**Kick-off: benchtop double-beam UV-Vis spectrophotometer**

Teaching, water and quality laboratories measure absorbance many times a day. They need a benchtop instrument that compares a sample cuvette with a reference cuvette at once, in a closed compartment. We plan 1,000 a year.

**Measurement**
- 190 to 1100 nm, bandwidth 2 nm or less, settable in steps of 0.5 nm or less, and right to 1 nm.
- Stray light at most 0.1%, so that absorbance 2 can be trusted.

**Cuvettes**
- Standard quartz cells: 12.5 mm square, 45 mm high, 10 mm path, beam 15 mm above the foot.
- They stand at least 8 mm proud for the fingers, and go in and out with at most 3 N.
- Whatever holds them comes out for cleaning without tools.
- 50 ml spilled in the compartment must not reach optics or electrics. Users wipe everything with 70% ethanol.

**Bench and user**
- At most 650 mm wide, 500 mm deep and 300 mm high when closed. The lid must open under a shelf 550 mm above the bench.
- The lid opens at least 90 degrees with one hand and at most 5 N, and stays open.
- At most 20 kg, as two people carry it.
- It works without a computer, and passes results on by USB.
- The laboratory's technician changes lamps with hand tools.

**Supply and surroundings**
- 230 V through an IEC 60320 C14 inlet, at most 120 W.
- Rooms of 10 to 35 °C. Surfaces that can be touched stay under 60 °C.

We build laboratory instruments in small series. This number carries moulds for a few pieces only, not a tool for every bracket. Our fitters align optics by hand, on an ordinary bench, so every adjustment must be reachable with a driver.

# The design

## What the numbers ask for

The range spans nearly six to one. No single lamp covers it, so there are two: deuterium (30 W) for the ultraviolet and halogen (20 W) for the rest. A grating also passes half the wanted wavelength in second order, so filters must follow the setting.

With 1,200 lines/mm the line spacing is 833 nm. A 0.25 mm slit at 200 mm focal length gives 0.25 x 833 / 200 = 1.04 nm at most. At 100 mm focal length the same slit gives 2.1 nm and misses the target.

The mechanical loads are small: fingers on cuvettes and lid, and a few newtons in the wavelength drive. Position, darkness and heat decide the design.

## Fitting it on the bench

Detectors, compartment and optics stand in a row from left to right, 522 mm long. The lamps stand behind the monochromator. Placed at the end of the row, their 130 mm wide house would bring the instrument to about 700 mm, over the 650 allowed.

| Choice | Taken | Alternative | Why it loses |
|---|---|---|---|
| Monochromator | One 200 mm mirror, used both ways | Two 200 mm mirrors | Fits, and may scatter less, but adds a 40 mm mirror, its mount and an alignment |
| Wavelength drive | Lead screw pushing a 75 mm sine arm | Geared motor on the grating | 1.8 degrees is 52 nm, so it needs over 100:1, with gear backlash in the reading |
| Two beams | Half-silvered plate, two photodiodes | Spinning mirror, one photodiode | Another motor to keep in step; the plate's cost is half the light |
| Lamp choice | Swinging a 20 mm mirror | Moving the lamps | Hot lamps and their leads would move at each change |
| Optics' base | 8 mm aluminium plate on the chassis | Mounts on the 3 mm steel chassis | The plate is 70 x 8³ / (210 x 3³) = 6.3 times as stiff |
| Compartment | Tray fixed to the chassis | Well moulded into the shell | Cuvettes would shift against the beams whenever the shell comes off |

## Turning a screw into wavelength

Wavelength follows the sine of the grating's angle. A flat slider pushes a pin 75 mm from the spindle, so each millimetre gives 2 x 833 / 75 = 22.2 nm. The screw has 2 mm lead, and one full step of a 1.8 degree motor is 0.01 mm, or 0.22 nm.

The range needs 8.6 to 49.5 mm of travel from zero order. The stops stand at -3 and 51 mm. A miniature ball guide under the screw carries the slider. A spring keeps the pin on the face and the nut on one flank; its force at the pin is estimated at 2.4 to 2.8 N, still to be tested.

The mirror arm swings 20 degrees between stops. That moves the mirror 2 x 80 x sin 10° = 27.8 mm, out of a beam about 12.5 mm wide there. The filter wheel has one open place, five glasses and one blank for the dark reading.

## Keeping light and liquid in their places

The monochromator and beam splitter sit under a black cover with two rooms. Foam rings, 4 mm thick and squeezed by nearly 30%, close the gaps at slits, lens cells and detector tubes. The lid carries a rib that hangs at least 7.5 mm into the opening, and a foam gasket seals the compartment's rim to the shell.

The compartment is a welded steel tray. Its fixing screws stand on ears outside, and its floor opens only into a drain tube that ends below the base. Even with the drain blocked, 50 ml stands 1.9 mm deep round the holders' plate; the lowest wall opening is nearly 36 mm up.

Liquid thrown at the walls is another matter. The lens cells and detector tubes have 18 mm noses in 18.5 mm openings, and screwed on dry they would let it creep through to the optics and the signal board. So their flanges are bedded in low-vapour silicone, which covers (38 - 18.5) / 2 = 9.75 mm all round each opening and takes in the screw holes. The screws go in wet with it, as the lens cells are too thin for blind threads.

Each cuvette slides in a 12.7 mm square pocket, and a 0.3 mm leaf spring presses it to one wall. Both holders stand on one plate, located by two pins and held by a thumb nut.

## What 1,000 a year lets us make

| Pieces | Material | Process | What it asks of the shape |
|---|---|---|---|
| Shell, base, lid, lid panel | ABS V0 | Injection moulding | Draft, even walls, cored bosses |
| Optics cover, filter wheel | PBT-GF30 | Injection moulding | Draft, open underside |
| Bush | EPDM | Compression moulding | Small undercut |
| Chassis, tray and its ends, lamp house, signal shield, stepper stands | Steel DC01, painted black | Laser, bend; tray welded | Inside radius of one thickness |
| Rear panel, screen straps | Steel DC01, zinc plated | Laser, bend | The same |
| Drain tube | Steel S235 | Sawn, welded in | Plain tube |
| Bench, sine arm, mirror arm | Aluminium 6061 | Laser, then machined | Flat outlines |
| Slider, cuvette holders, pedestals, holder plate | Aluminium 6061 | Sawn bar, machined; holders broached | Through pockets, stock drills |
| Optic and collimator mounts, drive bracket, grating holder | Aluminium 6063 | Sawn angle or bar, machined | Constant section |
| Lens cells, detector tubes, bearing housing, spacer | Aluminium 6061 | Turned | Seats in one chucking |
| Spindle, hinge rod | Stainless 303 | Turned | Chamfers, clip grooves |
| Slits; leaf springs | Stainless 304; 301 | Laser; leaf also formed | Wide bends in the leaf |
| Return spring | Stainless 304 | Coiled | A hook at each end |
| Gasket, light seals | Foam | Die-cut | Flat |
| Three boards | FR4 | Etched, reflowed | Clear screw heads |

Lamps, optics, motors, ball guide, bearings, 10.1 inch touch screen, 12 V supply, fan, thermal cut-out and switched inlet are bought. So are the quartz cuvettes and their PTFE caps.

## Building from the chassis up

1. Fit the clinched parts to the chassis and screw the bench down.
2. Build the grating spindle and sine drive; add the optics, filter wheel, lamp mirror and lamps.
3. Screw the lens cells and tubes to the tray in wet silicone and let it cure. Add the tray, then the holders.
4. Fit supply, boards, rear panel and wiring, and align both beams with a link plugged in for the thermal cut-out. Wear UV goggles and cover the live mains terminals for this.
5. Lower the optics cover 2 mm aside and push it onto its foam rings; lowered straight, it would drag them down. Fit the lamp house and plug in its cut-out in place of the link.
6. Fit the base and feet. Then fit the shell, complete with screen and lid, with four screws from the sides.
7. Calibrate on the deuterium line at 656.1 nm.

## Does it answer the brief?

| Target | Verdict |
|---|---|
| 190 to 1100 nm | Travel met, to about 1130 nm; signal at both ends to be tested |
| Bandwidth 2 nm | 1.04 nm from the slit; the optics' blur to be tested |
| Steps of 0.5 nm | Met, 0.22 nm |
| Right to 1 nm | To be tested; over 25 K the arm's growth alone is worth 0.6 nm at 1100 nm |
| Stray light 0.1% | To be tested |
| Standard cuvette, 8 mm proud | Met, with the beam 15 mm above the foot; the cuvette stands 10 mm above the holder and 8.1 mm above its screw heads |
| Cuvette force 3 N | To be tested; estimated 1.8 N |
| Holders out without tools | Met, one thumb nut |
| 50 ml spill | Met for liquid on the floor; for liquid thrown at the walls, the lens cells and detector tubes are sealed over 9.75 mm round their openings, to be tested with 50 ml thrown at the walls, before release; seams and clinched pins to be tested |
| 70% ethanol | To be tested on the ABS, the compartment's paint, the foam gasket and the screen |
| 650 x 500 x 300 mm | Met, 570 x 450 x 240 mm |
| Shelf at 550 mm | Met; the lid's tip passes 461 mm |
| Lid 90 degrees, 5 N, stays open | Met: 115 degrees, resting past upright; a 0.3 kg lid needs about 1.4 N at its tab |
| 20 kg | Met on the estimate of 16 kg |
| 230 V, C14, 120 W | Met: ballast 3.2, halogen 1.7, main board and screen 1.6 and fan 0.15 A make 6.65 A; at 12 V that is 80 W, about 94 W from the mains at 85% efficiency |
| Surfaces under 60 °C | To be tested; at half the fan's free flow the air warms by about 20 K, to 55 °C in a 35 °C room |
| 10 to 35 °C | To be tested, with wavelength and surface heat |
| No computer; USB | Provided for by the touch screen, and by a notch in the base for the main board's USB port; firmware to be tested |
| Lamps with hand tools | Met, with the mains lead pulled out and the lamps cold: four shell screws, three on the lamp house, whose cut-out is unplugged first, and two on the deuterium lamp, whose lead is also cut free of a dab of silicone; the halogen lamp pulls out |
| 1,000 a year | Met: six injection moulds and a small press mould for the bush; the brackets need no mould |
| Adjustments reached with a driver | Met with the covers off: the screws of the optics' mounts and the steppers' stands face up |

Weak spots still open:
- The drain is also a way in for light, through a 6 mm bore. If dark readings differ with it open and plugged, the tube needs a bend.
- The lid has no latch or interlock, so a reading can be taken with it open. It needs a switch that blocks readings, which isn't in the model yet.
- The bench is screwed flat to the chassis, so an uneven table can strain it. If packing up one foot shifts the wavelength, the bench must stand on three points.

design.py (build123d, millimetres) builds the pieces and their assembly, and ends with product, the parts list, where each made piece names the folder of its shop programs. Its other words: bodies: what moves as one, the first standing still; joins: how the copies of a body hold; joints: a tree, each at 0 in the pose drawn; holds_by: the pair that keeps a setting, or hand, or load; loose: taken away before the rest moves; stops: copies that meet at the end of a range; couples: gears, screws, belts and cables; followers: pushed along until they touch; springs: their two ends; order: each copy with the way it comes from, and how far; show: about six seconds of the product at work; along: threaded on before the wire is fixed; bends: pressed aside as the other moves; yearly: how many are made in a year; spec: the ratings, loads, sizes and flows of such a product; harnesses: wires and cables with their ends, holds and runs, cut to length. Part 1 of 3:

FILE: design.py
from math import asin, atan2, cos, degrees, radians, sin, sqrt, tan

from build123d import *


UP = (Align.CENTER, Align.CENTER, Align.MIN)
DOWN = (Align.CENTER, Align.CENTER, Align.MAX)
CUT = Mode.SUBTRACT


def polar(r, angle):
    return Vector(r * cos(radians(angle)), r * sin(radians(angle)))


def heading(a, b):
    return degrees(atan2(b.Y - a.Y, b.X - a.X))


def corners(length, width, x=0, y=0):
    return [(x + i * length / 2, y + j * width / 2) for i in (-1, 1) for j in (-1, 1)]


# Stock and holes
WALL, DRAFT = 3, 1.5
THIN, THICK, CORNER_GAP = 1, 2, 0.4  # steel sheet
CLEAR, PITCH = {2: 2.4, 3: 3.4, 4: 4.5}, {2: 0.4, 3: 0.5, 4: 0.7, 5: 0.8}
BLIND = {2: (6, 8), 3: (8, 10)}  # tapped and drilled depths
PRESS, CLINCH_D = 0.02, 5.4  # a pin's interference, an M4 clinch nut's seat

# Shell
WIDTH, DEPTH, RIM_R, RIM_Z = 570, 450, 34, 50
TOP_W, TOP_D, TOP_R, TOP_Z = 506, 394, 13, 194
BROW_D, BROW_H, BROW_R, EDGE_R = 20, 9, 20, 5  # the bevel along the front
LEAN = degrees(atan2((DEPTH - TOP_D) / 2, TOP_Z - RIM_Z))
BEZEL_X, BEZEL_Y, BEZEL_TILT = 85, -160, 12
BEZEL_W, BEZEL_L, BEZEL_R, BEVEL_W, BEVEL_H = 258, 223, 22, 12, 6
BEZEL = Pos(BEZEL_X, BEZEL_Y, TOP_Z) * Rot(BEZEL_TILT, 0, 0)
WINDOW_W, WINDOW_L, WINDOW_AT, WINDOW_BEVEL = 227, 129.5, 119, 30  # at the glass it clears a 10.1 inch screen's active area, 222.7 x 125.3
BAY_X, BAY_W, BAY_Z = -148, 132, 166  # the lid's recess
STEP_D, STEP_H = 6, 4
MOUTH_W, MOUTH_L, MOUTH_Y, COLLAR_FRONT_Z, COLLAR_BACK_Z = 112, 244, -70, 142, 161
BUSH_D, BUSH_HOLE, BUSH_BORE, BUSH_LIP = 16, 10, 6, 1.5
BUSH = Pos(BAY_X, -DEPTH / 2, RIM_Z) * Rot(90 - LEAN, 0, 0) * Pos(0, 36.5)
LUG_X, LUG_Y, LUG_W, LUG_T, LUG_SHOULDER, LUG_DRAFT = 274, 125, 16, 2.2, 30, 0.5  # they reach down beside the chassis's tabs
LUG_TIP_Z, LUG_SCREW_Z, LUG_HOLE = 31, 39, 5
NOTCH_W, NOTCH_H = 196, 80  # for the rear panel

# Lid, about its hinge
HINGE_Y, HINGE_Z, LID_OPEN = 68, 185, 115
LID_W, LID_L, LID_TAIL, LID_SKIN, LID_GAP = 130, 267, 8, 2.5, 0.5
LID_TOP, LID_FACE = TOP_Z - HINGE_Z, BAY_Z + LID_GAP - HINGE_Z
LID_SHUT = LID_OPEN + round(degrees(LID_GAP / LID_L), 1)  # it lands on its front edge
BAY_BACK = HINGE_Y + LID_TOP * tan(radians(LID_OPEN / 2))  # the open lid leans on this edge
RIB_W, RIB_L, RIB_H, RIB_Y = 105, 228, 8, -136
TAB_W, TAB_TIP, TAB_L, TAB_T = 68, 57, 8, 3
LID_RIBS = [s * x for s in (-1, 1) for x in (12, 35, 47, 55)]
ROD_D, ROD_L, ROD_SEAT, ROD_HOLE, ROD_SPAN = 8, 146, 8.1, 8.3, 140
ROD_GROOVE, ROD_GROOVE_W = 5, 0.75  # DIN 6799

# Base and chassis
BASE_W, BASE_D, BASE_R, FOOT_H, FOOT_SEAT = 532, 412, 28, 10, 2.8
FEET, POST_D = corners(460, 340), 15
CHASSIS_T, CHASSIS_INSET = 3, 4.5
DECK = RIM_Z + CHASSIS_T
GROMMET_HOLE = 20
GROMMETS = {"filter": (35, -140), "drive": (205, -181), "signal": (-235, -28), "supply": (-45, 92), "link": (195, 105), "screen": (240, 105)}
SEALED, PIERCED_D = ("filter", "drive", "signal"), 3  # these lead into dark rooms, through a rubber skin
TIES = {"supply": [(10, 70), (110, 70)], "filter": [(55, -95), (125, 25)], "drive": [(200, -130), (180, 10)], "signal": [(-140, -8), (25, 30)]}
EARTH, PANEL_EARTH = (-25, 135), (-35, -24)

# Sample chamber
BEAM_Z, BEAMS = 99, (-66, 10)
BEAM_MID = sum(BEAMS) / 2
CHAMBER_W, CHAMBER_FRONT, CHAMBER_BACK, CHAMBER_H = 125, -198, 61, 108
CHAMBER_L, CHAMBER_Y = CHAMBER_BACK - CHAMBER_FRONT, (CHAMBER_FRONT + CHAMBER_BACK) / 2
CHAMBER_EAR, CHAMBER_SCREWS = 13, [(0, CHAMBER_FRONT - 8), (0, CHAMBER_BACK + 8)]
DRAIN_Y, DRAIN_D, DRAIN_L = -150, 8, 47
GASKET_T, GASKET_OUTSIDE, GASKET_INSIDE = 3, (CHAMBER_W + 8, CHAMBER_L + 3, 2), (MOUTH_W + 5.5, MOUTH_L + 5.5, 5)
SEAL_D, SEAL_BORE, SEAL_T = 30, 20, 4  # foam rings round the beams, squeezed by 30%
PORT_D, PORT_PITCH, CELL_D, CELL_T, CELL_NOSE = 18, 30, 38, 5, 2
LENS_D, LENS_SEAT, LENS_SUNK = 15, 15.2, 4.5
ENTRY_BORE, EXIT_BORE = 8, 13.5  # the first is the beam's only stop, so that nothing cuts it behind the cuvette
TUBE_L, DIODE_ROOM, DIODE_DEPTH = 28, 18, 5
PLATE_W, PLATE_L, PLATE_T, DOWEL_HOLE, SINK_D, DOWELS = 40, 124, 5, 3.2, 6.9, [(0, -55), (10, 55)]
PLATE_Z = DECK + THIN
CUVETTE, CUVETTE_H, PATH, CUVETTE_Z = 12.5, 45, 10, BEAM_Z - 15  # standard 10 mm cuvette, beam 15 above its foot
POCKET, PILOT_D, LEAD_IN, LEAD_ANGLE, LEAD_R = 12.7, 14.5, 1.5, 30, 0.6  # standard cuvette holder
HOLDER_LEFT, HOLDER_RIGHT, HOLDER_W, HOLDER_H = -10, 14, 20, 35
HOLDER_TOP, PEDESTAL_H = CUVETTE_Z + HOLDER_H, CUVETTE_Z - PLATE_Z - PLATE_T
HOLDER_SCREWS = [(10, -6), (10, 6)]
SIGHT_W, SIGHT_L, SIGHT_Z, APERTURE_W, APERTURE_L = 8, 25, -18.5, 6, 14
LEAF_T, LEAF_W, LEAF_R, LEAF_FLANGE, LEAF_SCREWS = 0.3, 6, 1.2, 13, [(11.3, -3.5), (11.3, 3.5)]
GROOVE_X, GROOVE_W, GROOVE_R, GROOVE_DEPTH = 8.3, 10.5, 2.2, 16  # room for the leaf

# Optical bench: a Littrow monochromator between the lamps and the beam splitter
BENCH_T = 8
BENCH_Z = DECK + BENCH_T
BEAM_H = BEAM_Z - BENCH_Z
BENCH = [(-80, -110), (-8, -110), (-8, -213), (256, -213), (256, -4), (170, -4), (170, 184), (2, 184), (2, 55), (-80, 55)]
BENCH_BOLTS = [(22, -185), (225, -110), (155, 50), (30, 95), (-15, -25)]
FOCUS, SLIT_W, SLIT_L, SLIT_T = 200, 0.25, 4, 0.2  # 1 nm with 1200 lines/mm
EXIT = Vector(5, BEAMS[0])
WALK = Vector(0, 7)  # the beam meets the collimator this far to either side of its middle
COLLIMATOR = EXIT + Vector(FOCUS - 3, 0) + WALK  # a tilted sphere focuses short
FOLD, ENTRANCE, GRATING = Vector(41, -46), Vector(41, -11), Vector(85, -100)
INCOMING = heading(FOLD, COLLIMATOR + WALK)
SPLIT_X = -45
LAMP_REACH, LAMP_ANGLE = 100, -60
CONDENSER = ENTRANCE + Vector(0, 138)  # 15 degrees off its axis it focuses short, across the slit
DEUTERIUM = CONDENSER + polar(LAMP_REACH, LAMP_ANGLE)
FLAG = CONDENSER + polar(LAMP_REACH / 2, LAMP_ANGLE)
HALOGEN = Vector(DEUTERIUM.X, CONDENSER.Y)  # the deuterium arc's image in the switching mirror
LAMP_PITCH, SOCKET_PITCH, SOCKET_POST = 42, 22, 15
OPTIC_D, COLLIMATOR_D, SEAT, SEAT_PLAY = 25, 40, 1, 0.2
MOUNT_H, MOUNT_FOOT, MOUNT_T, MOUNT_RIM, MOUNT_BORE = 60, 20, 5, 2.5, 21
MOUNT_HOLES, MOUNT_JACKS, FOCUS_SLOT = [(-12, -9), (-12, 9)], [(-16, 0), (-8, 0)], 9

# Sine drive: 22.2 nm for each mm of the slider
SINE_L, SINE_ANGLE, SINE_HOME, SINE_END = 75, 19, -3, 51
ARM_Z, ARM_T, ARM_HUB, ARM_TIP, ARM_PIN, ARM_POST = 69, 6, 18, 10, 5, 22
SPINDLE_D, SPINDLE_FLAT, SPINDLE_COLLAR, SPINDLE_TAIL = 8, 3.5, 11.5, 3
CLIP_GROOVE, CLIP_W, CLIP_PLAY = 7.6, 0.9, 0.1  # DIN 471
BEARING_D, BEARING_W, BEARING_SEAT, JOURNAL = 22, 7, 22.03, 7.97  # 608, bonded with retaining compound
HOUSING_D, HOUSING_PLAY, HOUSING_H, HOUSING_BORE, FLANGE_D, FLANGE_T = 28, 0.1, 28, 19, 44, 4
HOUSING_Z, SPACER_D, SPACER_L = BENCH_Z + FLANGE_T, 21.8, 12
STACK, ARM_SEAT, SPINDLE_PLAY, BREAK = 2 * BEARING_W + SPACER_L, ARM_Z - HOUSING_Z, 0.04, 0.4
HOUSING_HOLES = [polar(18, a) for a in (0, 120, 240)]
GRATING_W, GRATING_T, TABLE_T, TABLE_NOSE, BACK_T, BACK_H = 30, 6, 8, 9, 5, 39
SPINDLE_TOP, FLAT_L = ARM_SEAT + ARM_T + TABLE_T, 13.5
ZERO_ORDER = heading(GRATING, COLLIMATOR)
SCREW_Y, SCREW_Z, LEAD = -139, 89, 2
RAIL_L, RAIL_W, RAIL_H, RAIL_SINK, RAIL_HOLES = 90, 9, 6.5, 3.5, [(20 * k, 0) for k in (-2, -1, 1, 2, 0)]  # miniature ball guide, size 9
CARRIAGE_H, CARRIAGE_AT, CARRIAGE_HOLES, CARRIAGE_SINK = 10, 23, corners(10, 15), (6, 6.5)
SLIDER_L, SLIDER_TOP, SLIDER_END, SLIDER_STEP, SLIDER_SOLE = 40, 11, -42, 6, BENCH_Z + CARRIAGE_H - SCREW_Z
SCREW_BORE, NUT_SEAT, NUT_PITCH = 9, (10.5, 2), 16
NUT_SCREWS = [(-NUT_PITCH / 2, 0), (NUT_PITCH / 2, 0)]
SLIDER_AT = SINE_L * sin(radians(SINE_ANGLE))
SCREW_L, NUT_L, NUT_SUNK, NUT_ROOM, COLLAR_W = 120, 13.5, 8, 12, 8
DRIVE_T, DRIVE_H, DRIVE_FOOT, DRIVE_SIDES, DRIVE_HOLES = 6, 50, 25, (-31, 31), [(-17, -26), (-17, 26)]
MOTOR_PITCH, MOTOR_PILOT = 31, 22  # NEMA 17
ANCHOR, SPRING_Z, SPRING_D, SPRING_WIRE = Vector(190, -96), 79, 7, 0.7
HOOK = GRATING + polar(ARM_POST, SINE_ANGLE - 90)
SPRING_L = (ANCHOR - HOOK).length - 3
SWITCH_HOLES = [(-4.75, 0), (4.75, 0)]

# Filter wheel and switching mirror, about the shafts of their geared steppers
SHAFT_D, SHAFT_FLATS, EARS = 5, 3, [(-17.5, -8), (17.5, -8)]
STAND_T, STAND_W, STAND_FOOT, STAND_SLOT, STAND_HOLES = 3, 28, 31, (7.6, 3.6), [(-16, -24), (0, -24)]
STOP_R, STOP_D, ROTOR_Z = 24.5, 3, 5
WHEEL_D, WHEEL_T, WHEEL_HUB, WHEEL_PITCH, WHEEL_PLACES, FILTER_D, TOOTH_W = 44, 2.5, 9, 15, 7, 10, 4
FILTERS, WHEEL_AT = [polar(WHEEL_PITCH, k * 360 / WHEEL_PLACES) for k in range(WHEEL_PLACES - 1)], 90 - 360 / WHEEL_PLACES
FLAG_L, FLAG_T, FLAG_D, FLAG_HUB, FLAG_SWING = 80, 6, 20, 14, 20

# Covers
COVER_H, COVER_WALL, COVER_PORT = 69, 3, 12
COVER_ROOMS = [(7, 243, -201, -13.2), (-78.3, 11.5, -97, 42)]  # monochromator, beam splitter
COVER_EARS = [(60, -206), (170, -206), (248, -60), (-40, 47), (-40, -102)]
COVER_PORTS = [((COVER_ROOMS[1][0], y, BEAM_H), (1, 0, 0), depth) for y, depth in zip(BEAMS, (95, 9))]  # the first goes on to the exit slit
COVER_PORTS += [((ENTRANCE.X, COVER_ROOMS[0][3], BEAM_H), (0, -1, 0), 9)]
LAMP_HOUSE, LAMP_HOUSE_H, LIP = (16, 120, -5, 180), 92, 13
LAMP_HOUSE_SCREWS, LEAD_WAYS = [(9, 110), (127, 48), (127, 165)], (16, HALOGEN.Y)
SHIELD_X, SHIELD_W, SHIELD_H, SHIELD_D = -253, 134, 78, 42
SHIELD_SCREWS = [(-8, -50), (-8, 50)]
PANEL_X, PANEL_W, PANEL_H, PANEL_FOOT, PANEL_SCREWS = 25, 210, 86, 32, [(-95, -26), (-5, -26), (95, -26)]
PANEL_FACE = Rot(0, 0, 180) * Rot(90 - LEAN, 0, 0)
INLET_AT, INLET_CUT, FAN_AT, FAN_PITCH = (70, 43), (27.5, 47.5), (-55, 43), 50

# Electrics
BOARD_T, BOARD_R, STANDOFF_D, STANDOFF_H, BOARD_EDGE = 1.6, 2, 4.2, 10, 4
MAIN_BOARD, POWER_BOARD, SIGNAL_BOARD = (140, 80), (80, 70), (116, 46)
MAIN_AT, POWER_AT, USB_X = (130, 162), (220, 160), 48
SUPPLY_AT, SUPPLY_HOLES = (-150, 124), (105, 77)
BALLAST_AT, BALLAST_HOLES = (225, 44), (60, 76)
SCREEN_W, SCREEN_L, SCREEN_T, STRAP_W, STRAP_PITCH, STRAP_TAB = 236, 144, 10, 16, 190, 15
SCREEN_PEGS = [p for s in (-1, 1) for p in ((s * (SCREEN_W / 2 + 1.5), 0), (s * 60, -SCREEN_L / 2 - 1.5))]

# Two-pole switch in the mains inlet, about its rocker's pivot
ROCKER_AT, ROCKER_TILT, ROCKER_HEEL, ROCKER_PLAY, PIVOT_D, PIVOT_SPAN = (0, 14, 2), 9, (8.2, -3), 0.1, 1.6, 11.2
WELL_L, WELL_W, POLE_W, POLES = 19.2, 13, 6, [(0, -3.5), (0, 3.5)]
PLUNGER_D, PLUNGER_REACH, SLEEVE_D, SLEEVE_L = 3, 11, 4.6, 10  # the reach is to the centre of the round nose
CLICK_D, CLICK_WIRE, CLICK_L, CLICK_FREE, CLICK_RATE = 2.8, 0.3, 6, 8, 0.8  # the plunger's spring; its rate is in N/mm
BLADE_L, BLADE_W, BLADE_T, BLADE_TILT = 16.5, 4, 0.6, 15
CONTACT_X, CONTACT_D, CONTACT_H, FULCRUM_H = 7, 2, 0.5, 3.5
FULCRUM_DEPTH = (PLUNGER_REACH * cos(radians(ROCKER_TILT + BLADE_TILT)) + PLUNGER_D / 2 + BLADE_T) / cos(radians(BLADE_TILT))

# Thermal cut-out on the lamp house
BIMETAL_THERMOSTAT_CAP = 17  # cap's brim
BIMETAL_THERMOSTAT_CAP_H = 4.5  # top of the cap's collar
BIMETAL_THERMOSTAT_BODY = 15  # body diameter
BIMETAL_THERMOSTAT_BODY_H = 11  # top of the body
BIMETAL_THERMOSTAT_TOP = 20  # top of the tabs
BIMETAL_THERMOSTAT_TAB = 6.3  # tab width
BIMETAL_THERMOSTAT_TAB_T = 0.8  # tab thickness
BIMETAL_THERMOSTAT_PITCH = 24  # between the screws
BIMETAL_THERMOSTAT_HOLE = 3.4  # screw hole
BIMETAL_THERMOSTAT_LONG = 32  # length over the bracket
CUT_OUT_Z, CUT_OUT_HOLES = 66, [(s * BIMETAL_THERMOSTAT_PITCH / 2, 0) for s in (-1, 1)]

# Where the sub-assemblies stand
SCREEN = BEZEL * Pos(0, WINDOW_AT, -WALL)
STRAP_BENDS = [(SCREEN * Pos(0, s * SCREEN_L / 2, -SCREEN_T - THICK / 2)).position for s in (-1, 1)]
STRAP_HOLES = [(p.Y + s * 8.5, p.Z) for s, p in zip((-1, 1), STRAP_BENDS)]
STRAPS = [BEZEL_X - STRAP_PITCH / 2, BEZEL_X + STRAP_PITCH / 2]
LID = Pos(BAY_X, HINGE_Y, HINGE_Z) * Rot(-LID_OPEN, 0, 0)
PANEL = Pos(PANEL_X, DEPTH / 2 - CHASSIS_INSET, DECK)
INLET = PANEL * PANEL_FACE * Pos(*INLET_AT)
PIVOT = INLET * Pos(ROCKER_AT)
ROCKER = PIVOT * Rot(Y=-ROCKER_TILT)
PLUNGERS = [ROCKER * Pos(*p, -CLICK_L) for p in POLES]
BLADES = [PIVOT * Pos(*p, -FULCRUM_DEPTH) * Rot(Y=BLADE_TILT) for p in POLES]
FAN = PANEL * PANEL_FACE * Pos(*FAN_AT, -THICK) * Rot(180, 0, -90)
EARTHS = [Pos(*EARTH, DECK), PANEL * Pos(*PANEL_EARTH, THICK) * Rot(Z=90)]
SHIELD = Pos(SHIELD_X, BEAM_MID, DECK)
MAIN = Pos(*MAIN_AT, DECK - STANDOFF_H) * Rot(0, 180, 0)
POWER = Pos(*POWER_AT, RIM_Z + STANDOFF_H)
SIGNAL = Plane.YZ.offset(SHIELD_X + STANDOFF_H).location * Pos(BEAM_MID, BEAM_Z)
SUPPLY, BALLAST = Pos(*SUPPLY_AT, DECK), Pos(*BALLAST_AT, DECK)
PLATE = Pos(BAY_X, BEAM_MID, PLATE_Z)
HOLDERS = [Pos(BAY_X, y, HOLDER_TOP) for y in BEAMS]
CUVETTES = [Pos(BAY_X - (POCKET - CUVETTE) / 2, y, CUVETTE_Z) for y in BEAMS]
PORTS = [Pos(BAY_X + s * CHAMBER_W / 2, y, BEAM_Z) * Rot(0, s * 90, 0) for s in (-1, 1) for y in BEAMS]
HOUSING = Pos(GRATING) * Pos(Z=HOUSING_Z)
SPINDLE = HOUSING * Rot(Z=ZERO_ORDER + SINE_ANGLE)
ARM = Pos(GRATING) * Pos(Z=ARM_Z) * Rot(Z=SINE_ANGLE)
TABLE = ARM * Pos(Z=ARM_T) * Rot(Z=ZERO_ORDER)
SLIDER = Pos(GRATING.X + SLIDER_AT + ARM_PIN / 2, SCREW_Y, SCREW_Z)
DRIVE = SLIDER * Pos(SINE_END - SLIDER_AT + SLIDER_L, 0, BENCH_Z - SCREW_Z) * Rot(Z=180)
RAIL, CARRIAGE = DRIVE * Pos(X=RAIL_L / 2 + 0.5), SLIDER * Pos(CARRIAGE_AT, 0, BENCH_Z - SCREW_Z)
MOTOR = DRIVE * Pos(-DRIVE_T, 0, SCREW_Z - BENCH_Z) * Rot(Z=180) * Rot(0, -90, 0)
COLLAR = SLIDER * Pos(X=SINE_HOME - SLIDER_AT + NUT_SUNK - NUT_L - COLLAR_W / 2)  # set to stop the nut 0.3 past the home switch's click
SPRING = Pos(HOOK) * Rot(Z=heading(HOOK, ANCHOR)) * Pos(1.5, 0, SPRING_Z) * Rot(0, 90, 0)
SWITCH = Pos(GRATING.X + SINE_HOME - ARM_PIN / 2 - 8.1, GRATING.Y - SINE_L - 2.5, BENCH_Z) * Rot(Z=-90)
STEPPERS = [Pos(EXIT.X + 23, EXIT.Y - WHEEL_PITCH, BEAM_Z) * Rot(0, -90, 0),
            Pos(FLAG.X + FLAG_L, FLAG.Y + ROTOR_Z - SEAT, BEAM_Z) * Rot(Z=90) * Rot(0, -90, 0)]
WHEEL, FLAG_ARM = (place * Pos(Z=ROTOR_Z) * Rot(Z=a) for place, a in zip(STEPPERS, (WHEEL_AT, 0)))
TIE_MOUNTS = [Pos(*p, RIM_Z) * Rot(Z=heading(*map(Vector, run))) for run in TIES.values() for p in run]
SCREEN_TIES = [Pos(*GROMMETS["screen"], DECK) * Pos(X=-22.5) * Rot(180, 0, 0), Pos(220, -30, BENCH_Z + COVER_H) * Rot(180, 0, -90)]
UV_LAMP = Pos(DEUTERIUM) * Pos(Z=BENCH_Z) * Rot(Z=LAMP_ANGLE)  # its window faces the condenser
SOCKET = Pos(HALOGEN) * Pos(Z=BENCH_Z + SOCKET_POST)
CUT_OUT = Pos(LAMP_HOUSE[1], HALOGEN.Y, BENCH_Z + CUT_OUT_Z) * Rot(0, 90, 90)
LUGS = [Rot(Z=a) * Pos(LUG_X, s * LUG_Y, LUG_TIP_Z) for a in (0, 180) for s in (-1, 1)]  # the inner edge of each tip
LUG_SCREWS = [p * Pos(Z=LUG_SCREW_Z - LUG_TIP_Z) * Rot(0, 90, 0) for p in LUGS]


def station(at, facing, thickness):
    """The place of a mount whose optic has its face at this point of the beam."""
    return Pos(at.X, at.Y, BENCH_Z) * Rot(Z=facing) * Pos(X=-thickness)


MOUNTS = {
    "entrance": station(ENTRANCE, -90, SEAT + SLIT_T),
    "exit": station(EXIT, 0, SEAT + SLIT_T),
    "fold": station(FOLD, (90 + INCOMING) / 2, 3),
    "reference": station(Vector(SPLIT_X, BEAMS[1]), 225, 3),
    "splitter": station(Vector(SPLIT_X, BEAMS[0]), 45, 2),
    "condenser": station(CONDENSER, (LAMP_ANGLE - 90) / 2, 5),
}
COLLIMATOR_MOUNT = station(COLLIMATOR, 180 + (ZERO_ORDER + INCOMING / 2) / 2, 6)
SEATED = Pos(Z=BEAM_H) * Rot(0, 90, 0)


def spots(place, points, z=0):
    """A hole pattern, carried to where its piece stands."""
    return [place * Pos(Vector(p)) * Pos(Z=z) for p in points]


def plan(places):
    return [(p.position.X, p.position.Y) for p in places]


def board_holes(size):
    return corners(size[0] - 2 * BOARD_EDGE, size[1] - 2 * BOARD_EDGE)


MOUNT_SCREWS = [p for m in (*MOUNTS.values(), COLLIMATOR_MOUNT) for p in spots(m, MOUNT_HOLES, MOUNT_T)]
JACK_SCREWS = [p for m in (*map(MOUNTS.get, ("fold", "reference", "splitter", "condenser")), COLLIMATOR_MOUNT) for p in spots(m, MOUNT_JACKS, 6)]
STAND_SCREWS = [m * Pos(STAND_T - BEAM_H, y, z) * Rot(0, 90, 0) for m in STEPPERS for y, z in STAND_HOLES]
LAMP_SCREWS = spots(UV_LAMP, [(0, -LAMP_PITCH / 2), (0, LAMP_PITCH / 2)], 3)
SOCKET_POSTS = spots(SOCKET, [(-SOCKET_PITCH / 2, 0), (SOCKET_PITCH / 2, 0)], -SOCKET_POST)
RAIL_SCREWS = spots(RAIL, RAIL_HOLES[:4], RAIL_H - RAIL_SINK)
BENCH_TAPS = {
    2: plan(spots(SWITCH, SWITCH_HOLES)),
    3: plan(MOUNT_SCREWS + STAND_SCREWS + LAMP_SCREWS + SOCKET_POSTS + RAIL_SCREWS + spots(HOUSING, HOUSING_HOLES) + spots(DRIVE, DRIVE_HOLES)) + COVER_EARS + LAMP_HOUSE_SCREWS,
}
CHASSIS_TAPS = plan(spots(PANEL, PANEL_SCREWS) + spots(SHIELD, SHIELD_SCREWS) + spots(Pos(X=BAY_X), CHAMBER_SCREWS)) + corners(*BALLAST_HOLES, *BALLAST_AT) + BENCH_BOLTS
CHAMBER_SEATS = {4: [(0, BEAM_MID)], 3: plan(spots(Pos(Y=BEAM_MID), DOWELS))}
CHASSIS_SEATS = {
    STANDOFF_D: plan(spots(MAIN, board_holes(MAIN_BOARD)) + spots(POWER, board_holes(POWER_BOARD))),
    CLINCH_D: FEET, 4: [EARTH],
}


# ---------------------------------------------------------------- features

def block(x0, x1, y0, y1, z0, z1, mode=Mode.ADD):
    with Locations(((x0 + x1) / 2, (y0 + y1) / 2, z0)):
        Box(x1 - x0, y1 - y0, z1 - z0, align=UP, mode=mode)


def rod(d, z0, z1, at=((0, 0),), mode=Mode.ADD):
    with Locations(*at), Locations((0, 0, z0)):
        Cylinder(d / 2, z1 - z0, align=UP, mode=mode)


def bore(d, z0, z1, at=((0, 0),)):
    rod(d, z0, z1, at, CUT)


def blind_thread(d, at):
    """Down from each place."""
    for size, depth in zip((d, d - PITCH[d]), BLIND[d]):
        bore(size, -depth, 0, at)


def along_x(y, z):
    return Pos(0, y, z) * Rot(0, 90, 0)


def drafted(place, width, length, r, height, taper=DRAFT):
    with BuildPart() as pad:
        with BuildSketch(place):
            RectangleRounded(width, length, r) if r else Rectangle(width, length)
        extrude(amount=height, taper=taper)
    return pad.part


def bent(plane, points, t, width, r=None):
    """A strip of sheet along its middle line, with an inside radius of one thickness."""
    with BuildPart() as strip:
        with BuildSketch(plane):
            with BuildLine():
                FilletPolyline(*points, radius=(r or t) + t / 2)
            trace(line_width=t)
        extrude(amount=width / 2, both=True)
    return strip.part


# ---------------------------------------------------------------- housing

def shell_body(inset):
    with BuildPart() as body:
        for z, w, d, r in ((RIM_Z, WIDTH, DEPTH, RIM_R), (TOP_Z, TOP_W, TOP_D, TOP_R)):
            with BuildSketch(Plane.XY.offset(z)):
                RectangleRounded(w - 2 * inset, d - 2 * inset, r - inset)
        loft(ruled=True)
        top, crease = TOP_Z - inset, BROW_D - TOP_D / 2 + inset / 5
        with BuildSketch(Plane.YZ) as side:
            Polygon((crease - 3 * BROW_D, 0), (DEPTH, 0), (DEPTH, top), (crease, top), (crease - 3 * BROW_D, top - 3 * BROW_H), align=None)
            fillet(side.vertices().sort_by_distance((crease, top))[0], BROW_R - inset)
        extrude(amount=WIDTH, both=True, mode=Mode.INTERSECT)
        roof = [e for f in body.faces() if f.normal_at().Z > 0.5 for e in f.edges()]
        fillet([e for e in roof if roof.count(e) == 1], EDGE_R - inset)
    return body.part


def bezel(inset):
    """The wedge that carries the screen: a bevelled face on steep sides."""
    foot = Pos(BEZEL_X, BEZEL_Y, TOP_Z - 20)
    with BuildPart() as wedge:
        for place, grow in ((foot, BEVEL_W + 1.5 - inset), (BEZEL * Pos(Z=-BEVEL_H - inset * 0.6), BEVEL_W - inset), (BEZEL * Pos(Z=-inset), -inset / 4)):
            with BuildSketch(place) as outline:
                with Locations((0, -10)):
                    Rectangle(BEZEL_W + 2 * grow, BEZEL_L + 10 + grow, align=(Align.CENTER, Align.MIN))
                fillet(outline.vertices().group_by(Axis.Y)[-1], BEZEL_R + grow)
        loft(ruled=True)
    return wedge.part


def lid_bay(grow):
    """The recess for the lid, open to the front, with a step at its back."""
    floor, slope = BAY_Z - grow, tan(radians(DRAFT))
    back, step = BAY_BACK + grow, BAY_BACK - STEP_D + grow
    with BuildPart() as bay:
        with BuildSketch(Plane.YZ.offset(BAY_X)):
            Polygon((-DEPTH, floor), (step - 0.5, floor), (step, floor + STEP_H), (back - 1, floor + STEP_H), (back, TOP_Z), (-DEPTH, TOP_Z), align=None)
        extrude(amount=BAY_W, both=True)
        add(drafted(Pos(BAY_X, 0, TOP_Z), BAY_W + 2 * (grow + slope * (TOP_Z - BAY_Z)), DEPTH, 0, floor - TOP_Z), mode=Mode.INTERSECT)
    return bay.part


def rear_notch():
    return drafted(Pos(PANEL_X, DEPTH / 2, RIM_Z), NOTCH_W, 60, 0, NOTCH_H, 3)


def shell_lugs(top):
    return [drafted(p * Pos(X=LUG_T / 2), LUG_T, LUG_W, 0, top - LUG_TIP_Z, -LUG_DRAFT) for p in LUGS]


def shell_room():
    """The hollow, less the mouth's collar and the bosses."""
    front, back = MOUTH_Y - MOUTH_L / 2 - 5, MOUTH_Y + MOUTH_L / 2 + 5
    with BuildPart() as collar:
        add(drafted(Pos(BAY_X, MOUTH_Y, BAY_Z), MOUTH_W + 5, MOUTH_L + 5, 5, COLLAR_FRONT_Z - BAY_Z))
        with BuildSketch(Plane.YZ):
            Polygon((front, COLLAR_FRONT_Z), (back, COLLAR_BACK_Z), (back, BAY_Z), (front, BAY_Z), align=None)
        extrude(amount=WIDTH, both=True, mode=Mode.INTERSECT)
    with BuildPart() as bosses:
        add(shell_lugs(DECK))
        root = LUG_T + 2 * (DECK - LUG_TIP_Z) * tan(radians(LUG_DRAFT))  # the lugs' shoulders stand on the chassis
        add([drafted(p * Pos(LUG_T / 2, 0, DECK - LUG_TIP_Z), root, LUG_SHOULDER, 0, 40, -LUG_DRAFT) for p in LUGS])
        with Locations(*[p.position - Vector(0, 0, 5) for p in spots(SCREEN, SCREEN_PEGS)]):
            Cone(1.1, 1.3, 7, align=UP)
        with Locations(*[(x, y, z + THICK / 2) for x in STRAPS for y, z in STRAP_HOLES]):
            Cone(3.1, 3.4, 16, align=UP)
            Cone(1.2, 1.05, 16, align=UP, mode=CUT)
    with BuildPart() as room:
        add([shell_body(WALL), bezel(WALL)])
        add([lid_bay(WALL), collar.part, bosses.part], mode=CUT)
    return room.part


def make_shell(drilled=True):
    with BuildPart() as shell:
        add([shell_body(0), bezel(0)])
        add([lid_bay(0), shell_room(), rear_notch()], mode=CUT)
        add(drafted(Pos(BAY_X, MOUTH_Y, BAY_Z), MOUTH_W, MOUTH_L, 2.5, COLLAR_FRONT_Z - BAY_Z - 1), mode=CUT)
        add(drafted(BEZEL * Pos(0, WINDOW_AT), WINDOW_W, WINDOW_L, 4, -WALL - 0.2, WINDOW_BEVEL), mode=CUT)
        add(shell_lugs(RIM_Z))
        bore(ROD_SEAT, BAY_X - ROD_L / 2, BAY_X + ROD_L / 2, [along_x(HINGE_Y, HINGE_Z)])
        if drilled:
            bore(BUSH_HOLE, -2 * WALL, 1, [BUSH])
            bore(LUG_HOLE, -1, LUG_T + 1, LUG_SCREWS)
    return shell.part


def lid_side():
    with BuildSketch() as side:
        Polygon((-LID_L, LID_FACE), (LID_TAIL - 0.5, LID_FACE), (LID_TAIL, LID_TOP), (BROW_D - TOP_D / 2 - HINGE_Y, LID_TOP), (1 - LID_L, LID_TOP - BROW_H - 0.5), align=None)
        fillet(side.vertices().sort_by_distance((LID_TAIL, LID_FACE))[0], LID_TAIL)
    return side.sketch


def lid_body():
    with BuildPart() as body:
        with BuildSketch(Plane.YZ):
            add(lid_side())
        extrude(amount=LID_W, both=True)
        add(drafted(Pos(Z=LID_FACE), LID_W, 3 * LID_L, 0, LID_TOP - LID_FACE, -DRAFT), mode=Mode.INTERSECT)
    return body.part


def make_lid_panel(play=0):
    """The lid's outer skin, cemented into a rebate"""
    with BuildPart() as panel:
        add(lid_body())
        add(Pos(Z=-LID_SKIN) * lid_body(), mode=CUT)
        block(1 - LID_W / 2 - play, LID_W / 2 - 1 + play, 2.5 - LID_L - play, LID_TAIL - 1.8 + 3 * play, LID_FACE + 12, LID_TOP, Mode.INTERSECT)
    return panel.part


def make_lid(drilled=True):
    with BuildPart() as room:
        add(drafted(Pos(0, (LID_TAIL - LID_L) / 2 + 0.5, LID_FACE + WALL), LID_W - 2 * WALL, LID_L + LID_TAIL - 2 * WALL - 2, 0, 30, -1))
        fillet(room.edges().group_by(Axis.Z)[0].sort_by(Axis.Y)[-1], LID_TAIL - WALL)
        for x in LID_RIBS:  # each is an eye on the rod, and leads the stop's load to it
            add(drafted(Pos(x, -20, LID_FACE), 2.2, 54, 0, LID_TOP - LID_FACE - LID_SKIN, 0.55), mode=CUT)
    with BuildPart() as rib:
        add(drafted(Pos(0, RIB_Y, LID_FACE), RIB_W, RIB_L, 1.5, -RIB_H))
        add(drafted(Pos(0, RIB_Y, LID_FACE - RIB_H), RIB_W - 2 * WALL, RIB_L - 2 * WALL, 1, RIB_H), mode=CUT)
    with BuildPart() as lid:
        add([lid_body(), rib.part])
        with BuildSketch(Plane.XY.offset(LID_FACE)) as tab:
            Polygon((TAB_W / 2 + 1, 1.5 - LID_L), (-TAB_W / 2 - 1, 1.5 - LID_L), (-TAB_TIP / 2, -LID_L - TAB_L), (TAB_TIP / 2, -LID_L - TAB_L), align=None)
            fillet(tab.vertices().group_by(Axis.Y)[0], 4)
        extrude(amount=TAB_T, taper=DRAFT)
        add([room.part, make_lid_panel(0.15)], mode=CUT)
        if drilled:
            bore(ROD_HOLE, -LID_W, LID_W, [along_x(0, 0)])
    return lid.part


def make_hinge_rod():
    with BuildPart() as hinge:
        Cylinder(ROD_D / 2, ROD_L)
        chamfer(hinge.edges().filter_by(GeomType.CIRCLE), BREAK)
        add([Rot(a, 0, 0) * Pos(Z=ROD_SPAN / 2) * make_ring(ROD_D, ROD_GROOVE, ROD_GROOVE_W) for a in (0, 180)], mode=CUT)
    return hinge.part


def usb_notch():
    return drafted(Pos(MAIN_AT[0] - USB_X, BASE_D / 2, RIM_Z), 17, 14, 0, -21, 3)


def make_base():
    height, floor = RIM_Z - FOOT_H, FOOT_H + WALL
    with BuildPart() as base:
        add(drafted(Pos(Z=FOOT_H), BASE_W, BASE_D, BASE_R, height, -2))
        fillet(base.edges().group_by(Axis.Z)[0], 2)
        add(drafted(Pos(Z=floor), BASE_W - 2 * WALL, BASE_D - 2 * WALL, BASE_R - WALL, height, -2), mode=CUT)
        for x, y in FEET:  # ribbed posts carry the chassis on the feet
            add([drafted(Pos(x, y, floor) * Rot(Z=a), 44, 2, 0, 16, 0.75) for a in (0, 90)])
        with Locations(*[(x, y, floor) for x, y in FEET]):
            Cone(POST_D / 2, POST_D / 2 - 0.5, height - WALL, align=UP)
            Cone(POST_D / 2 - WALL, POST_D / 2 - WALL + 0.5, height - WALL, align=UP, mode=CUT)
        bore(5, 0, floor, FEET)
        bore(DRAIN_D + 3, 0, floor, [(BAY_X, DRAIN_Y)])
        add(usb_notch(), mode=CUT)
    return base.part


def make_bush():
    with BuildPart() as bush:
        rod(BUSH_D, 0, BUSH_LIP)
        fillet(bush.edges().group_by(Axis.Z)[-1], 1)
        rod(BUSH_HOLE, -WALL, 0)
        with Locations((0, 0, -WALL)):  # barb
            Cone(BUSH_HOLE / 2 - 0.5, BUSH_HOLE / 2 + 0.8, 2.5, align=DOWN)
        Hole(BUSH_BORE / 2)
    return bush.part


def make_screen_strap():
    a, b = STRAP_BENDS
    with BuildPart() as strap:
        add(bent(Plane.YZ, [(a.Y - STRAP_TAB, a.Z), (a.Y, a.Z), (b.Y, b.Z), (b.Y + STRAP_TAB, b.Z)], THICK, STRAP_W))
        bore(CLEAR[3] + 0.4, -THICK, THICK, [(0, y, z) for y, z in STRAP_HOLES])
    return strap.part


def make_chassis():
    with BuildPart() as chassis:
        with BuildSketch():
            RectangleRounded(WIDTH - 2 * CHASSIS_INSET, DEPTH - 2 * CHASSIS_INSET, RIM_R - CHASSIS_INSET)
            holes = [(DRAIN_D + 6, [(BAY_X, DRAIN_Y)]), (GROMMET_HOLE, GROMMETS.values()), (HOUSING_D + 4, [GRATING]), (3.6, corners(*SUPPLY_HOLES, *SUPPLY_AT))]
            for d, points in (*holes, (3, CHASSIS_TAPS), *CHASSIS_SEATS.items()):
                with Locations(*points):
                    Circle(d / 2, mode=CUT)
            with GridLocations(546, 32, 2, 7):  # air comes in under the shell's overhang
                SlotOverall(26, 6, rotation=90, mode=CUT)
        extrude(amount=CHASSIS_T)
        rise = RIM_Z + CHASSIS_T / 2 - LUG_TIP_Z
        tab = bent(Plane.XZ, [(-10, rise), (-CHASSIS_T / 2 - rise * tan(radians(LUG_DRAFT)), rise), (-CHASSIS_T / 2, 0)], CHASSIS_T, LUG_W)
        with Locations((0, 0, -RIM_Z)):
            with Locations(*LUGS):  # tabs for the shell's screws, which go in from the sides under its overhang
                Box(16, LUG_W + 2 * CHASSIS_T, 2 * rise, align=UP, mode=CUT)
                add(tab)
            with Locations(*LUG_SCREWS):
                Cylinder(2, 3 * CHASSIS_T, mode=CUT)
    return chassis.part


def make_rear_panel():
    knee = Vector(-THICK / 2 * tan(radians(45 + LEAN / 2)), THICK / 2)
    with BuildPart() as panel:
        add(bent(Plane.YZ, [(-PANEL_FOOT, THICK / 2), knee, knee + polar(PANEL_H, 90 + LEAN)], THICK, PANEL_W))
        with BuildSketch(PANEL_FACE):
            with Locations(INLET_AT):
                RectangleRounded(*INLET_CUT, 1)
            with Locations(FAN_AT):
                with GridLocations(FAN_PITCH, FAN_PITCH, 2, 2):
                    Circle(CLEAR[4] / 2)
                for row in range(-3, 4):  # finger guard
                    with Locations((0, 7 * row)):
                        SlotOverall(2 * round(sqrt(27 ** 2 - (7 * row) ** 2)), 4)
        extrude(amount=-THICK, mode=CUT)
        bore(3.8, 0, THICK, PANEL_SCREWS)
        bore(4, 0, THICK, [PANEL_EARTH])
    return panel.part


# ---------------------------------------------------------------- sample chamber

def make_chamber():
    """A tight tray: its screws stand on ears outside, and its floor opens only into the drain."""
    side = (CHAMBER_W - THIN) / 2
    with BuildPart() as chamber:
        add(bent(Plane.XZ.offset(-CHAMBER_Y), [(-side, CHAMBER_H), (-side, THIN / 2), (side, THIN / 2), (side, CHAMBER_H)], THIN, CHAMBER_L))
        add(drafted(Pos(Y=CHAMBER_Y), 40, CHAMBER_L + 2 * CHAMBER_EAR, 3, THIN, 0))
        bore(PORT_D + 0.5, -CHAMBER_W, CHAMBER_W, [along_x(y, BEAM_Z - DECK) for y in BEAMS])
        bore(CLEAR[2], -CHAMBER_W, CHAMBER_W, [along_x(y + s * PORT_PITCH / 2, BEAM_Z - DECK) for y in BEAMS for s in (-1, 1)])
        bore(3.8, 0, THIN, CHAMBER_SCREWS)
        bore(DRAIN_D, 0, THIN, [(0, DRAIN_Y)])
        for d, points in CHAMBER_SEATS.items():
            bore(d, 0, THIN, points)
    return chamber.part


def make_chamber_end():
    with BuildPart() as end:
        block(THIN - CHAMBER_W / 2, CHAMBER_W / 2 - THIN, 0, THIN, THIN, CHAMBER_H)
        fillet(end.edges().filter_by(Axis.Y).group_by(Axis.Z)[0], THIN)
    return end.part


def make_drain_tube():  # leads a spill through chassis and base to the table
    with BuildPart() as tube:
        rod(DRAIN_D, -DRAIN_L, 0)
        Hole(DRAIN_D / 2 - THIN)
    return tube.part


def make_chamber_gasket():  # stuck round the shell's collar; the chamber's rim sinks a third into it
    with BuildPart() as gasket:
        with BuildSketch():
            with Locations((0, CHAMBER_Y)):
                RectangleRounded(*GASKET_OUTSIDE)
            with Locations((0, MOUTH_Y)):
                RectangleRounded(*GASKET_INSIDE, mode=CUT)
        extrude(amount=GASKET_T)
    return gasket.part


def make_light_seal():
    with BuildPart() as seal:
        rod(SEAL_D, 0, SEAL_T)
        Hole(SEAL_BORE / 2)
    return seal.part


def make_lens_cell(length=CELL_T, clear=ENTRY_BORE):
    with BuildPart() as cell:
        rod(CELL_D, 0, length)
        rod(PORT_D, -CELL_NOSE, 0)
        chamfer(cell.edges().group_by(Axis.Z)[0], BREAK)
        bore(clear, -CELL_NOSE, length)
        bore(LENS_SEAT, -CELL_NOSE, LENS_SUNK - CELL_NOSE)
        blind_thread(2, [Pos(0, s * PORT_PITCH / 2) * Rot(180, 0, 0) for s in (-1, 1)])
    return cell.part


def make_detector_tube():
    """A lens cell that reaches over its photodiode"""
    with BuildPart() as tube:
        add(make_lens_cell(TUBE_L, EXIT_BORE))
        bore(DIODE_ROOM, TUBE_L - DIODE_DEPTH, TUBE_L)
    return tube.part


def make_holder_plate():
    with BuildPart() as plate:
        Box(PLATE_W, PLATE_L, PLATE_T, align=UP)
        bore(CLEAR[4], 0, PLATE_T)
        bore(DOWEL_HOLE, 0, PLATE_T, DOWELS)
        with Locations(*[Pos(x, y + beam - BEAM_MID) * Rot(180, 0, 0) for beam in BEAMS for x, y in HOLDER_SCREWS]):
            CounterSinkHole(CLEAR[3] / 2, SINK_D / 2, counter_sink_angle=90)
    return plate.part


def make_cuvette_holder():
    """About the middle of the pocket's mouth. The cuvette slides in the four unbroken corners; the broach's pilot hole clears its windows."""
    with BuildPart() as holder:
        block(HOLDER_LEFT, HOLDER_RIGHT, -HOLDER_W / 2, HOLDER_W / 2, -HOLDER_H, 0)
        Hole(PILOT_D / 2)
        Box(POCKET, POCKET, HOLDER_H, align=DOWN, mode=CUT)
        add(drafted(Pos(), POCKET + 2 * LEAD_IN, POCKET + 2 * LEAD_IN, LEAD_R + LEAD_IN, -(LEAD_IN + LEAD_R / 2) / tan(radians(LEAD_ANGLE)), LEAD_ANGLE), mode=CUT)
        add(drafted(Pos(X=GROOVE_X / 2), GROOVE_X, GROOVE_W, GROOVE_R, -GROOVE_DEPTH, 0), mode=CUT)
        for plane, z, length, width in ((Plane.XZ, SIGHT_Z, SIGHT_L, SIGHT_W), (Plane.YZ, BEAM_Z - HOLDER_TOP, APERTURE_L, APERTURE_W)):
            with BuildSketch(plane):
                with Locations((0, z)):
                    SlotOverall(length, width, rotation=90)
            extrude(amount=HOLDER_W, both=plane == Plane.YZ, mode=CUT)
        blind_thread(2, LEAF_SCREWS)
        blind_thread(3, [Pos(*p, -HOLDER_H) * Rot(180, 0, 0) for p in HOLDER_SCREWS])
    return holder.part


def make_holder_pedestal():  # its top is the pocket's floor
    with BuildPart() as pedestal:
        block(HOLDER_LEFT, HOLDER_RIGHT, -HOLDER_W / 2, HOLDER_W / 2, -PEDESTAL_H, 0)
        bore(CLEAR[3], -PEDESTAL_H, 0, HOLDER_SCREWS)
    return pedestal.part


def make_leaf_spring():
    """Presses the cuvette on the pocket's left wall, above the beam."""
    knee = CUVETTE - POCKET / 2 + LEAF_T / 2 - 0.04
    with BuildPart() as leaf:
        add(bent(Plane.XZ, [(HOLDER_RIGHT, LEAF_T / 2), (7.8, LEAF_T / 2), (knee, -11.5), (knee + 1.2, -14.5)], LEAF_T, LEAF_W, LEAF_R))
        block(9.3, HOLDER_RIGHT, -LEAF_FLANGE / 2, LEAF_FLANGE / 2, 0, LEAF_T)
        bore(2.2, 0, LEAF_T, LEAF_SCREWS)
    return leaf.part


def make_signal_shield():
    t, side = THIN / 2, (SHIELD_W - THIN) / 2
    with BuildPart() as shield:
        add(bent(Plane.XZ, [(-LIP, t), (t, t), (t, SHIELD_H - t), (SHIELD_D, SHIELD_H - t)], THIN, SHIELD_W - 6))
        add(bent(Plane.XY.offset(SHIELD_H / 2), [(SHIELD_D, -side), (t, -side), (t, side), (SHIELD_D, side)], THIN, SHIELD_H - 6))
        block(3, SHIELD_D, t + CORNER_GAP - side, side - t - CORNER_GAP, SHIELD_H - THIN, SHIELD_H)
        for y in (-side, side):
            block(3, SHIELD_D, y - t, y + t, 0.3, SHIELD_H)
        bore(3.8, 0, THIN, SHIELD_SCREWS)
        bore(STANDOFF_D, 0, THIN, [along_x(y, z + BEAM_Z - DECK) for y, z in board_holes(SIGNAL_BOARD)])
    return shield.part


# ---------------------------------------------------------------- optical bench

def make_optical_bench():
    with BuildPart() as bench:
        with BuildSketch() as outline:
            Polygon(*BENCH, align=None)
            fillet(outline.vertices(), 5)
            holes = [(GROMMET_HOLE + 7, [GROMMETS["filter"], GROMMETS["drive"]]), (10, [FEET[2]]), (HOUSING_D, [GRATING]), (CLEAR[3], BENCH_BOLTS), (3, [ANCHOR])]
            for d, points in (*holes, *BENCH_TAPS.items()):
                with Locations(*points):
                    Circle(d / 2, mode=CUT)
        extrude(amount=BENCH_T)
    return bench.part


def make_optic_mount(d=OPTIC_D):
    """A length of angle with a seat for one bonded optic; it is turned within the play of its screws, and tilted against them by two jack screws."""
    half = d / 2 + MOUNT_RIM
    with BuildPart() as mount:
        block(SEAT - MOUNT_T, SEAT, -half, half, 0, MOUNT_H)
        block(SEAT - MOUNT_FOOT, SEAT, -half, half, 0, MOUNT_T)
        bore(d + SEAT_PLAY, 0, SEAT, [SEATED])
        bore(MOUNT_BORE, -MOUNT_T, 0, [SEATED])
        bore(CLEAR[3], 0, MOUNT_T, MOUNT_HOLES)
        bore(3, 0, MOUNT_T, MOUNT_JACKS)
    return mount.part

def make_collimator_mount():
    """Slides in its slots to focus."""
    with BuildPart() as mount:
        add(make_optic_mount(COLLIMATOR_D))
        with BuildSketch(), Locations(*MOUNT_HOLES):
            SlotOverall(FOCUS_SLOT, CLEAR[3])
        extrude(amount=MOUNT_T, mode=CUT)
    return mount.part


def make_slit():
    """It stands on the bench with its lower edge, which sets the jaws upright."""
    half = OPTIC_D / 2 + MOUNT_RIM
    with BuildPart() as slit:
        block(BEAM_H - MOUNT_H, BEAM_H, -half, half, 0, SLIT_T)
        Box(SLIT_L, SLIT_W, 1, mode=CUT)
    return slit.part


def make_bearing_housing():
    with BuildPart() as housing:
        rod(HOUSING_D - HOUSING_PLAY, -HOUSING_H, 0)
        chamfer(housing.edges().group_by(Axis.Z)[0], BREAK)
        rod(FLANGE_D, -FLANGE_T, 0)
        bore(HOUSING_BORE, -HOUSING_H, 0)
        bore(BEARING_SEAT, -STACK, 0)
        Cone(BEARING_SEAT / 2, BEARING_SEAT / 2 + BREAK, BREAK, align=DOWN, mode=CUT)
        bore(CLEAR[3], -FLANGE_T, 0, HOUSING_HOLES)
    return housing.part


def make_bearing_spacer():
    with BuildPart() as spacer:
        rod(SPACER_D, 0, SPACER_L)
        Hole(HOUSING_BORE / 2)
    return spacer.part


def make_grating_spindle():
    with BuildPart() as spindle:
        rod(JOURNAL, -STACK - SPINDLE_TAIL, 0)
        rod(SPINDLE_COLLAR, 0, ARM_SEAT)
        rod(SPINDLE_D - SPINDLE_PLAY, ARM_SEAT, SPINDLE_TOP)
        chamfer([spindle.edges().filter_by(GeomType.CIRCLE).sort_by(Axis.Z)[i] for i in (0, -1)], BREAK)
        add(Pos(Z=-STACK - CLIP_PLAY - CLIP_W) * make_ring(SPINDLE_D, CLIP_GROOVE, CLIP_W), mode=CUT)
        block(SPINDLE_FLAT, SPINDLE_D, -SPINDLE_D, SPINDLE_D, SPINDLE_TOP - FLAT_L, SPINDLE_TOP, CUT)
    return spindle.part


def make_sine_arm():
    with BuildPart() as arm:
        with BuildSketch():
            flank = degrees(asin((ARM_HUB - ARM_TIP) / 2 / SINE_L))
            hub, tip = polar(ARM_HUB / 2, -flank), Vector(0, -SINE_L) + polar(ARM_TIP / 2, -flank)
            with BuildLine():
                ThreePointArc(hub, (0, ARM_HUB / 2), (-hub.X, hub.Y))
                ThreePointArc(tip, (0, -SINE_L - ARM_TIP / 2), (-tip.X, tip.Y))
                mirror(Line(hub, tip), Plane.YZ)
            make_face()
        extrude(amount=ARM_T)
        for d, y in ((SPINDLE_D, 0), (3, -ARM_POST), (ARM_PIN - PRESS, -SINE_L)):
            bore(d, 0, ARM_T, [(0, y)])
        bore(3, 0, ARM_HUB, [Rot(Z=ZERO_ORDER) * along_x(0, ARM_T / 2)])
    return arm.part


def make_grating_holder():
    """The grating is bonded to it in a fixture, with the ruled face on the spindle's axis and the lines along it."""
    back, half = -GRATING_T - BACK_T, GRATING_W / 2
    with BuildPart() as holder:
        block(back, TABLE_NOSE, -half, half, 0, TABLE_T)
        block(back, -GRATING_T, -half, half, 0, BACK_H)
        bore(SPINDLE_D, 0, TABLE_T)
        bore(3, 0, TABLE_NOSE, [along_x(0, TABLE_T / 2)])
    return holder.part


def make_slider():
    """About the lead screw, right above the ball guide; its face at x = 0 bears on the sine arm's pin. Face and screw run in low-vapour grease."""
    with BuildPart() as slider:
        block(0, SLIDER_L, SLIDER_END, -NUT_ROOM, SLIDER_SOLE + SLIDER_STEP, SLIDER_TOP)
        block(NUT_SUNK, SLIDER_L, -NUT_ROOM, NUT_ROOM, SLIDER_SOLE, SLIDER_TOP)
        with Locations(Pos(X=NUT_SUNK) * Rot(0, -90, 0)):
            CounterBoreHole(SCREW_BORE / 2, NUT_SEAT[0] / 2, NUT_SEAT[1])
        with Locations(*spots(Pos(X=CARRIAGE_AT), CARRIAGE_HOLES, SLIDER_TOP)):
            CounterBoreHole(CLEAR[3] / 2, CARRIAGE_SINK[0] / 2, CARRIAGE_SINK[1])
        blind_thread(3, spots(Rot(0, -90, 0), NUT_SCREWS, -NUT_SUNK))
    return slider.part


def make_drive_bracket():
    z = SCREW_Z - BENCH_Z
    with BuildPart() as bracket:
        block(-DRIVE_T, 0, *DRIVE_SIDES, 0, DRIVE_H)
        block(-DRIVE_FOOT, 0, *DRIVE_SIDES, 0, DRIVE_T)
        bore(MOTOR_PILOT + 0.1, -DRIVE_T, 0, [along_x(0, z)])
        bore(CLEAR[3], -DRIVE_T, 0, [along_x(*p) for p in corners(MOTOR_PITCH, MOTOR_PITCH, 0, z)])
        bore(CLEAR[3], 0, DRIVE_T, DRIVE_HOLES)
    return bracket.part


def make_return_spring():
    with BuildPart() as spring:
        rod(SPRING_D, 0, SPRING_L)
        Hole(SPRING_D / 2 - SPRING_WIRE)
    return spring.part


def make_stepper_stand():
    """About the stepper's shaft, with x upward. It is shifted in its slots to bring the halogen lamp's image onto the slit."""
    floor, middle = STAND_T / 2 - BEAM_H, EARS[0][1]
    with BuildPart() as stand:
        add(bent(Plane.XZ.offset(-middle - 1), [(23, STAND_T / 2), (floor, STAND_T / 2), (floor, -STAND_FOOT)], STAND_T, STAND_W + 2))
        bore(9.5, 0, STAND_T)
        bore(3, 0, STAND_T, EARS)
        bore(STOP_D - PRESS, 0, STAND_T, [(-STOP_R, 0)])
        with BuildSketch(Plane.YZ.offset(-BEAM_H)), Locations(*STAND_HOLES):
            SlotOverall(*STAND_SLOT, rotation=90)
        extrude(amount=STAND_T, mode=CUT)
    return stand.part


def make_filter_wheel():
    """One open place, five order filters and a blank place for the dark reading; the tooth homes on the stop pin."""
    with BuildPart() as wheel:
        rod(WHEEL_D, 0, WHEEL_T)
        block(0, STOP_R + 1.5, -TOOTH_W / 2, TOOTH_W / 2, 0, WHEEL_T)
        rod(WHEEL_HUB, 0, 2 * WHEEL_T)
        bore(FILTER_D - 2, 0, WHEEL_T, FILTERS)
        bore(FILTER_D + SEAT_PLAY, WHEEL_T - SEAT, WHEEL_T, FILTERS)
        with BuildSketch():
            Circle((SHAFT_D + 0.15) / 2)
            Rectangle(WHEEL_HUB, SHAFT_FLATS + 0.15, mode=Mode.INTERSECT)
        extrude(amount=2 * WHEEL_T, mode=CUT)
    return wheel.part


def swing_slot():
    """Its ends meet the stop pin."""
    spare = degrees(0.5 / STOP_R)
    with BuildSketch() as slot:
        SlotArc(Edge.make_circle(STOP_R, start_angle=180 + spare, end_angle=180 + FLAG_SWING - spare), STOP_D + 1)
    return slot.sketch
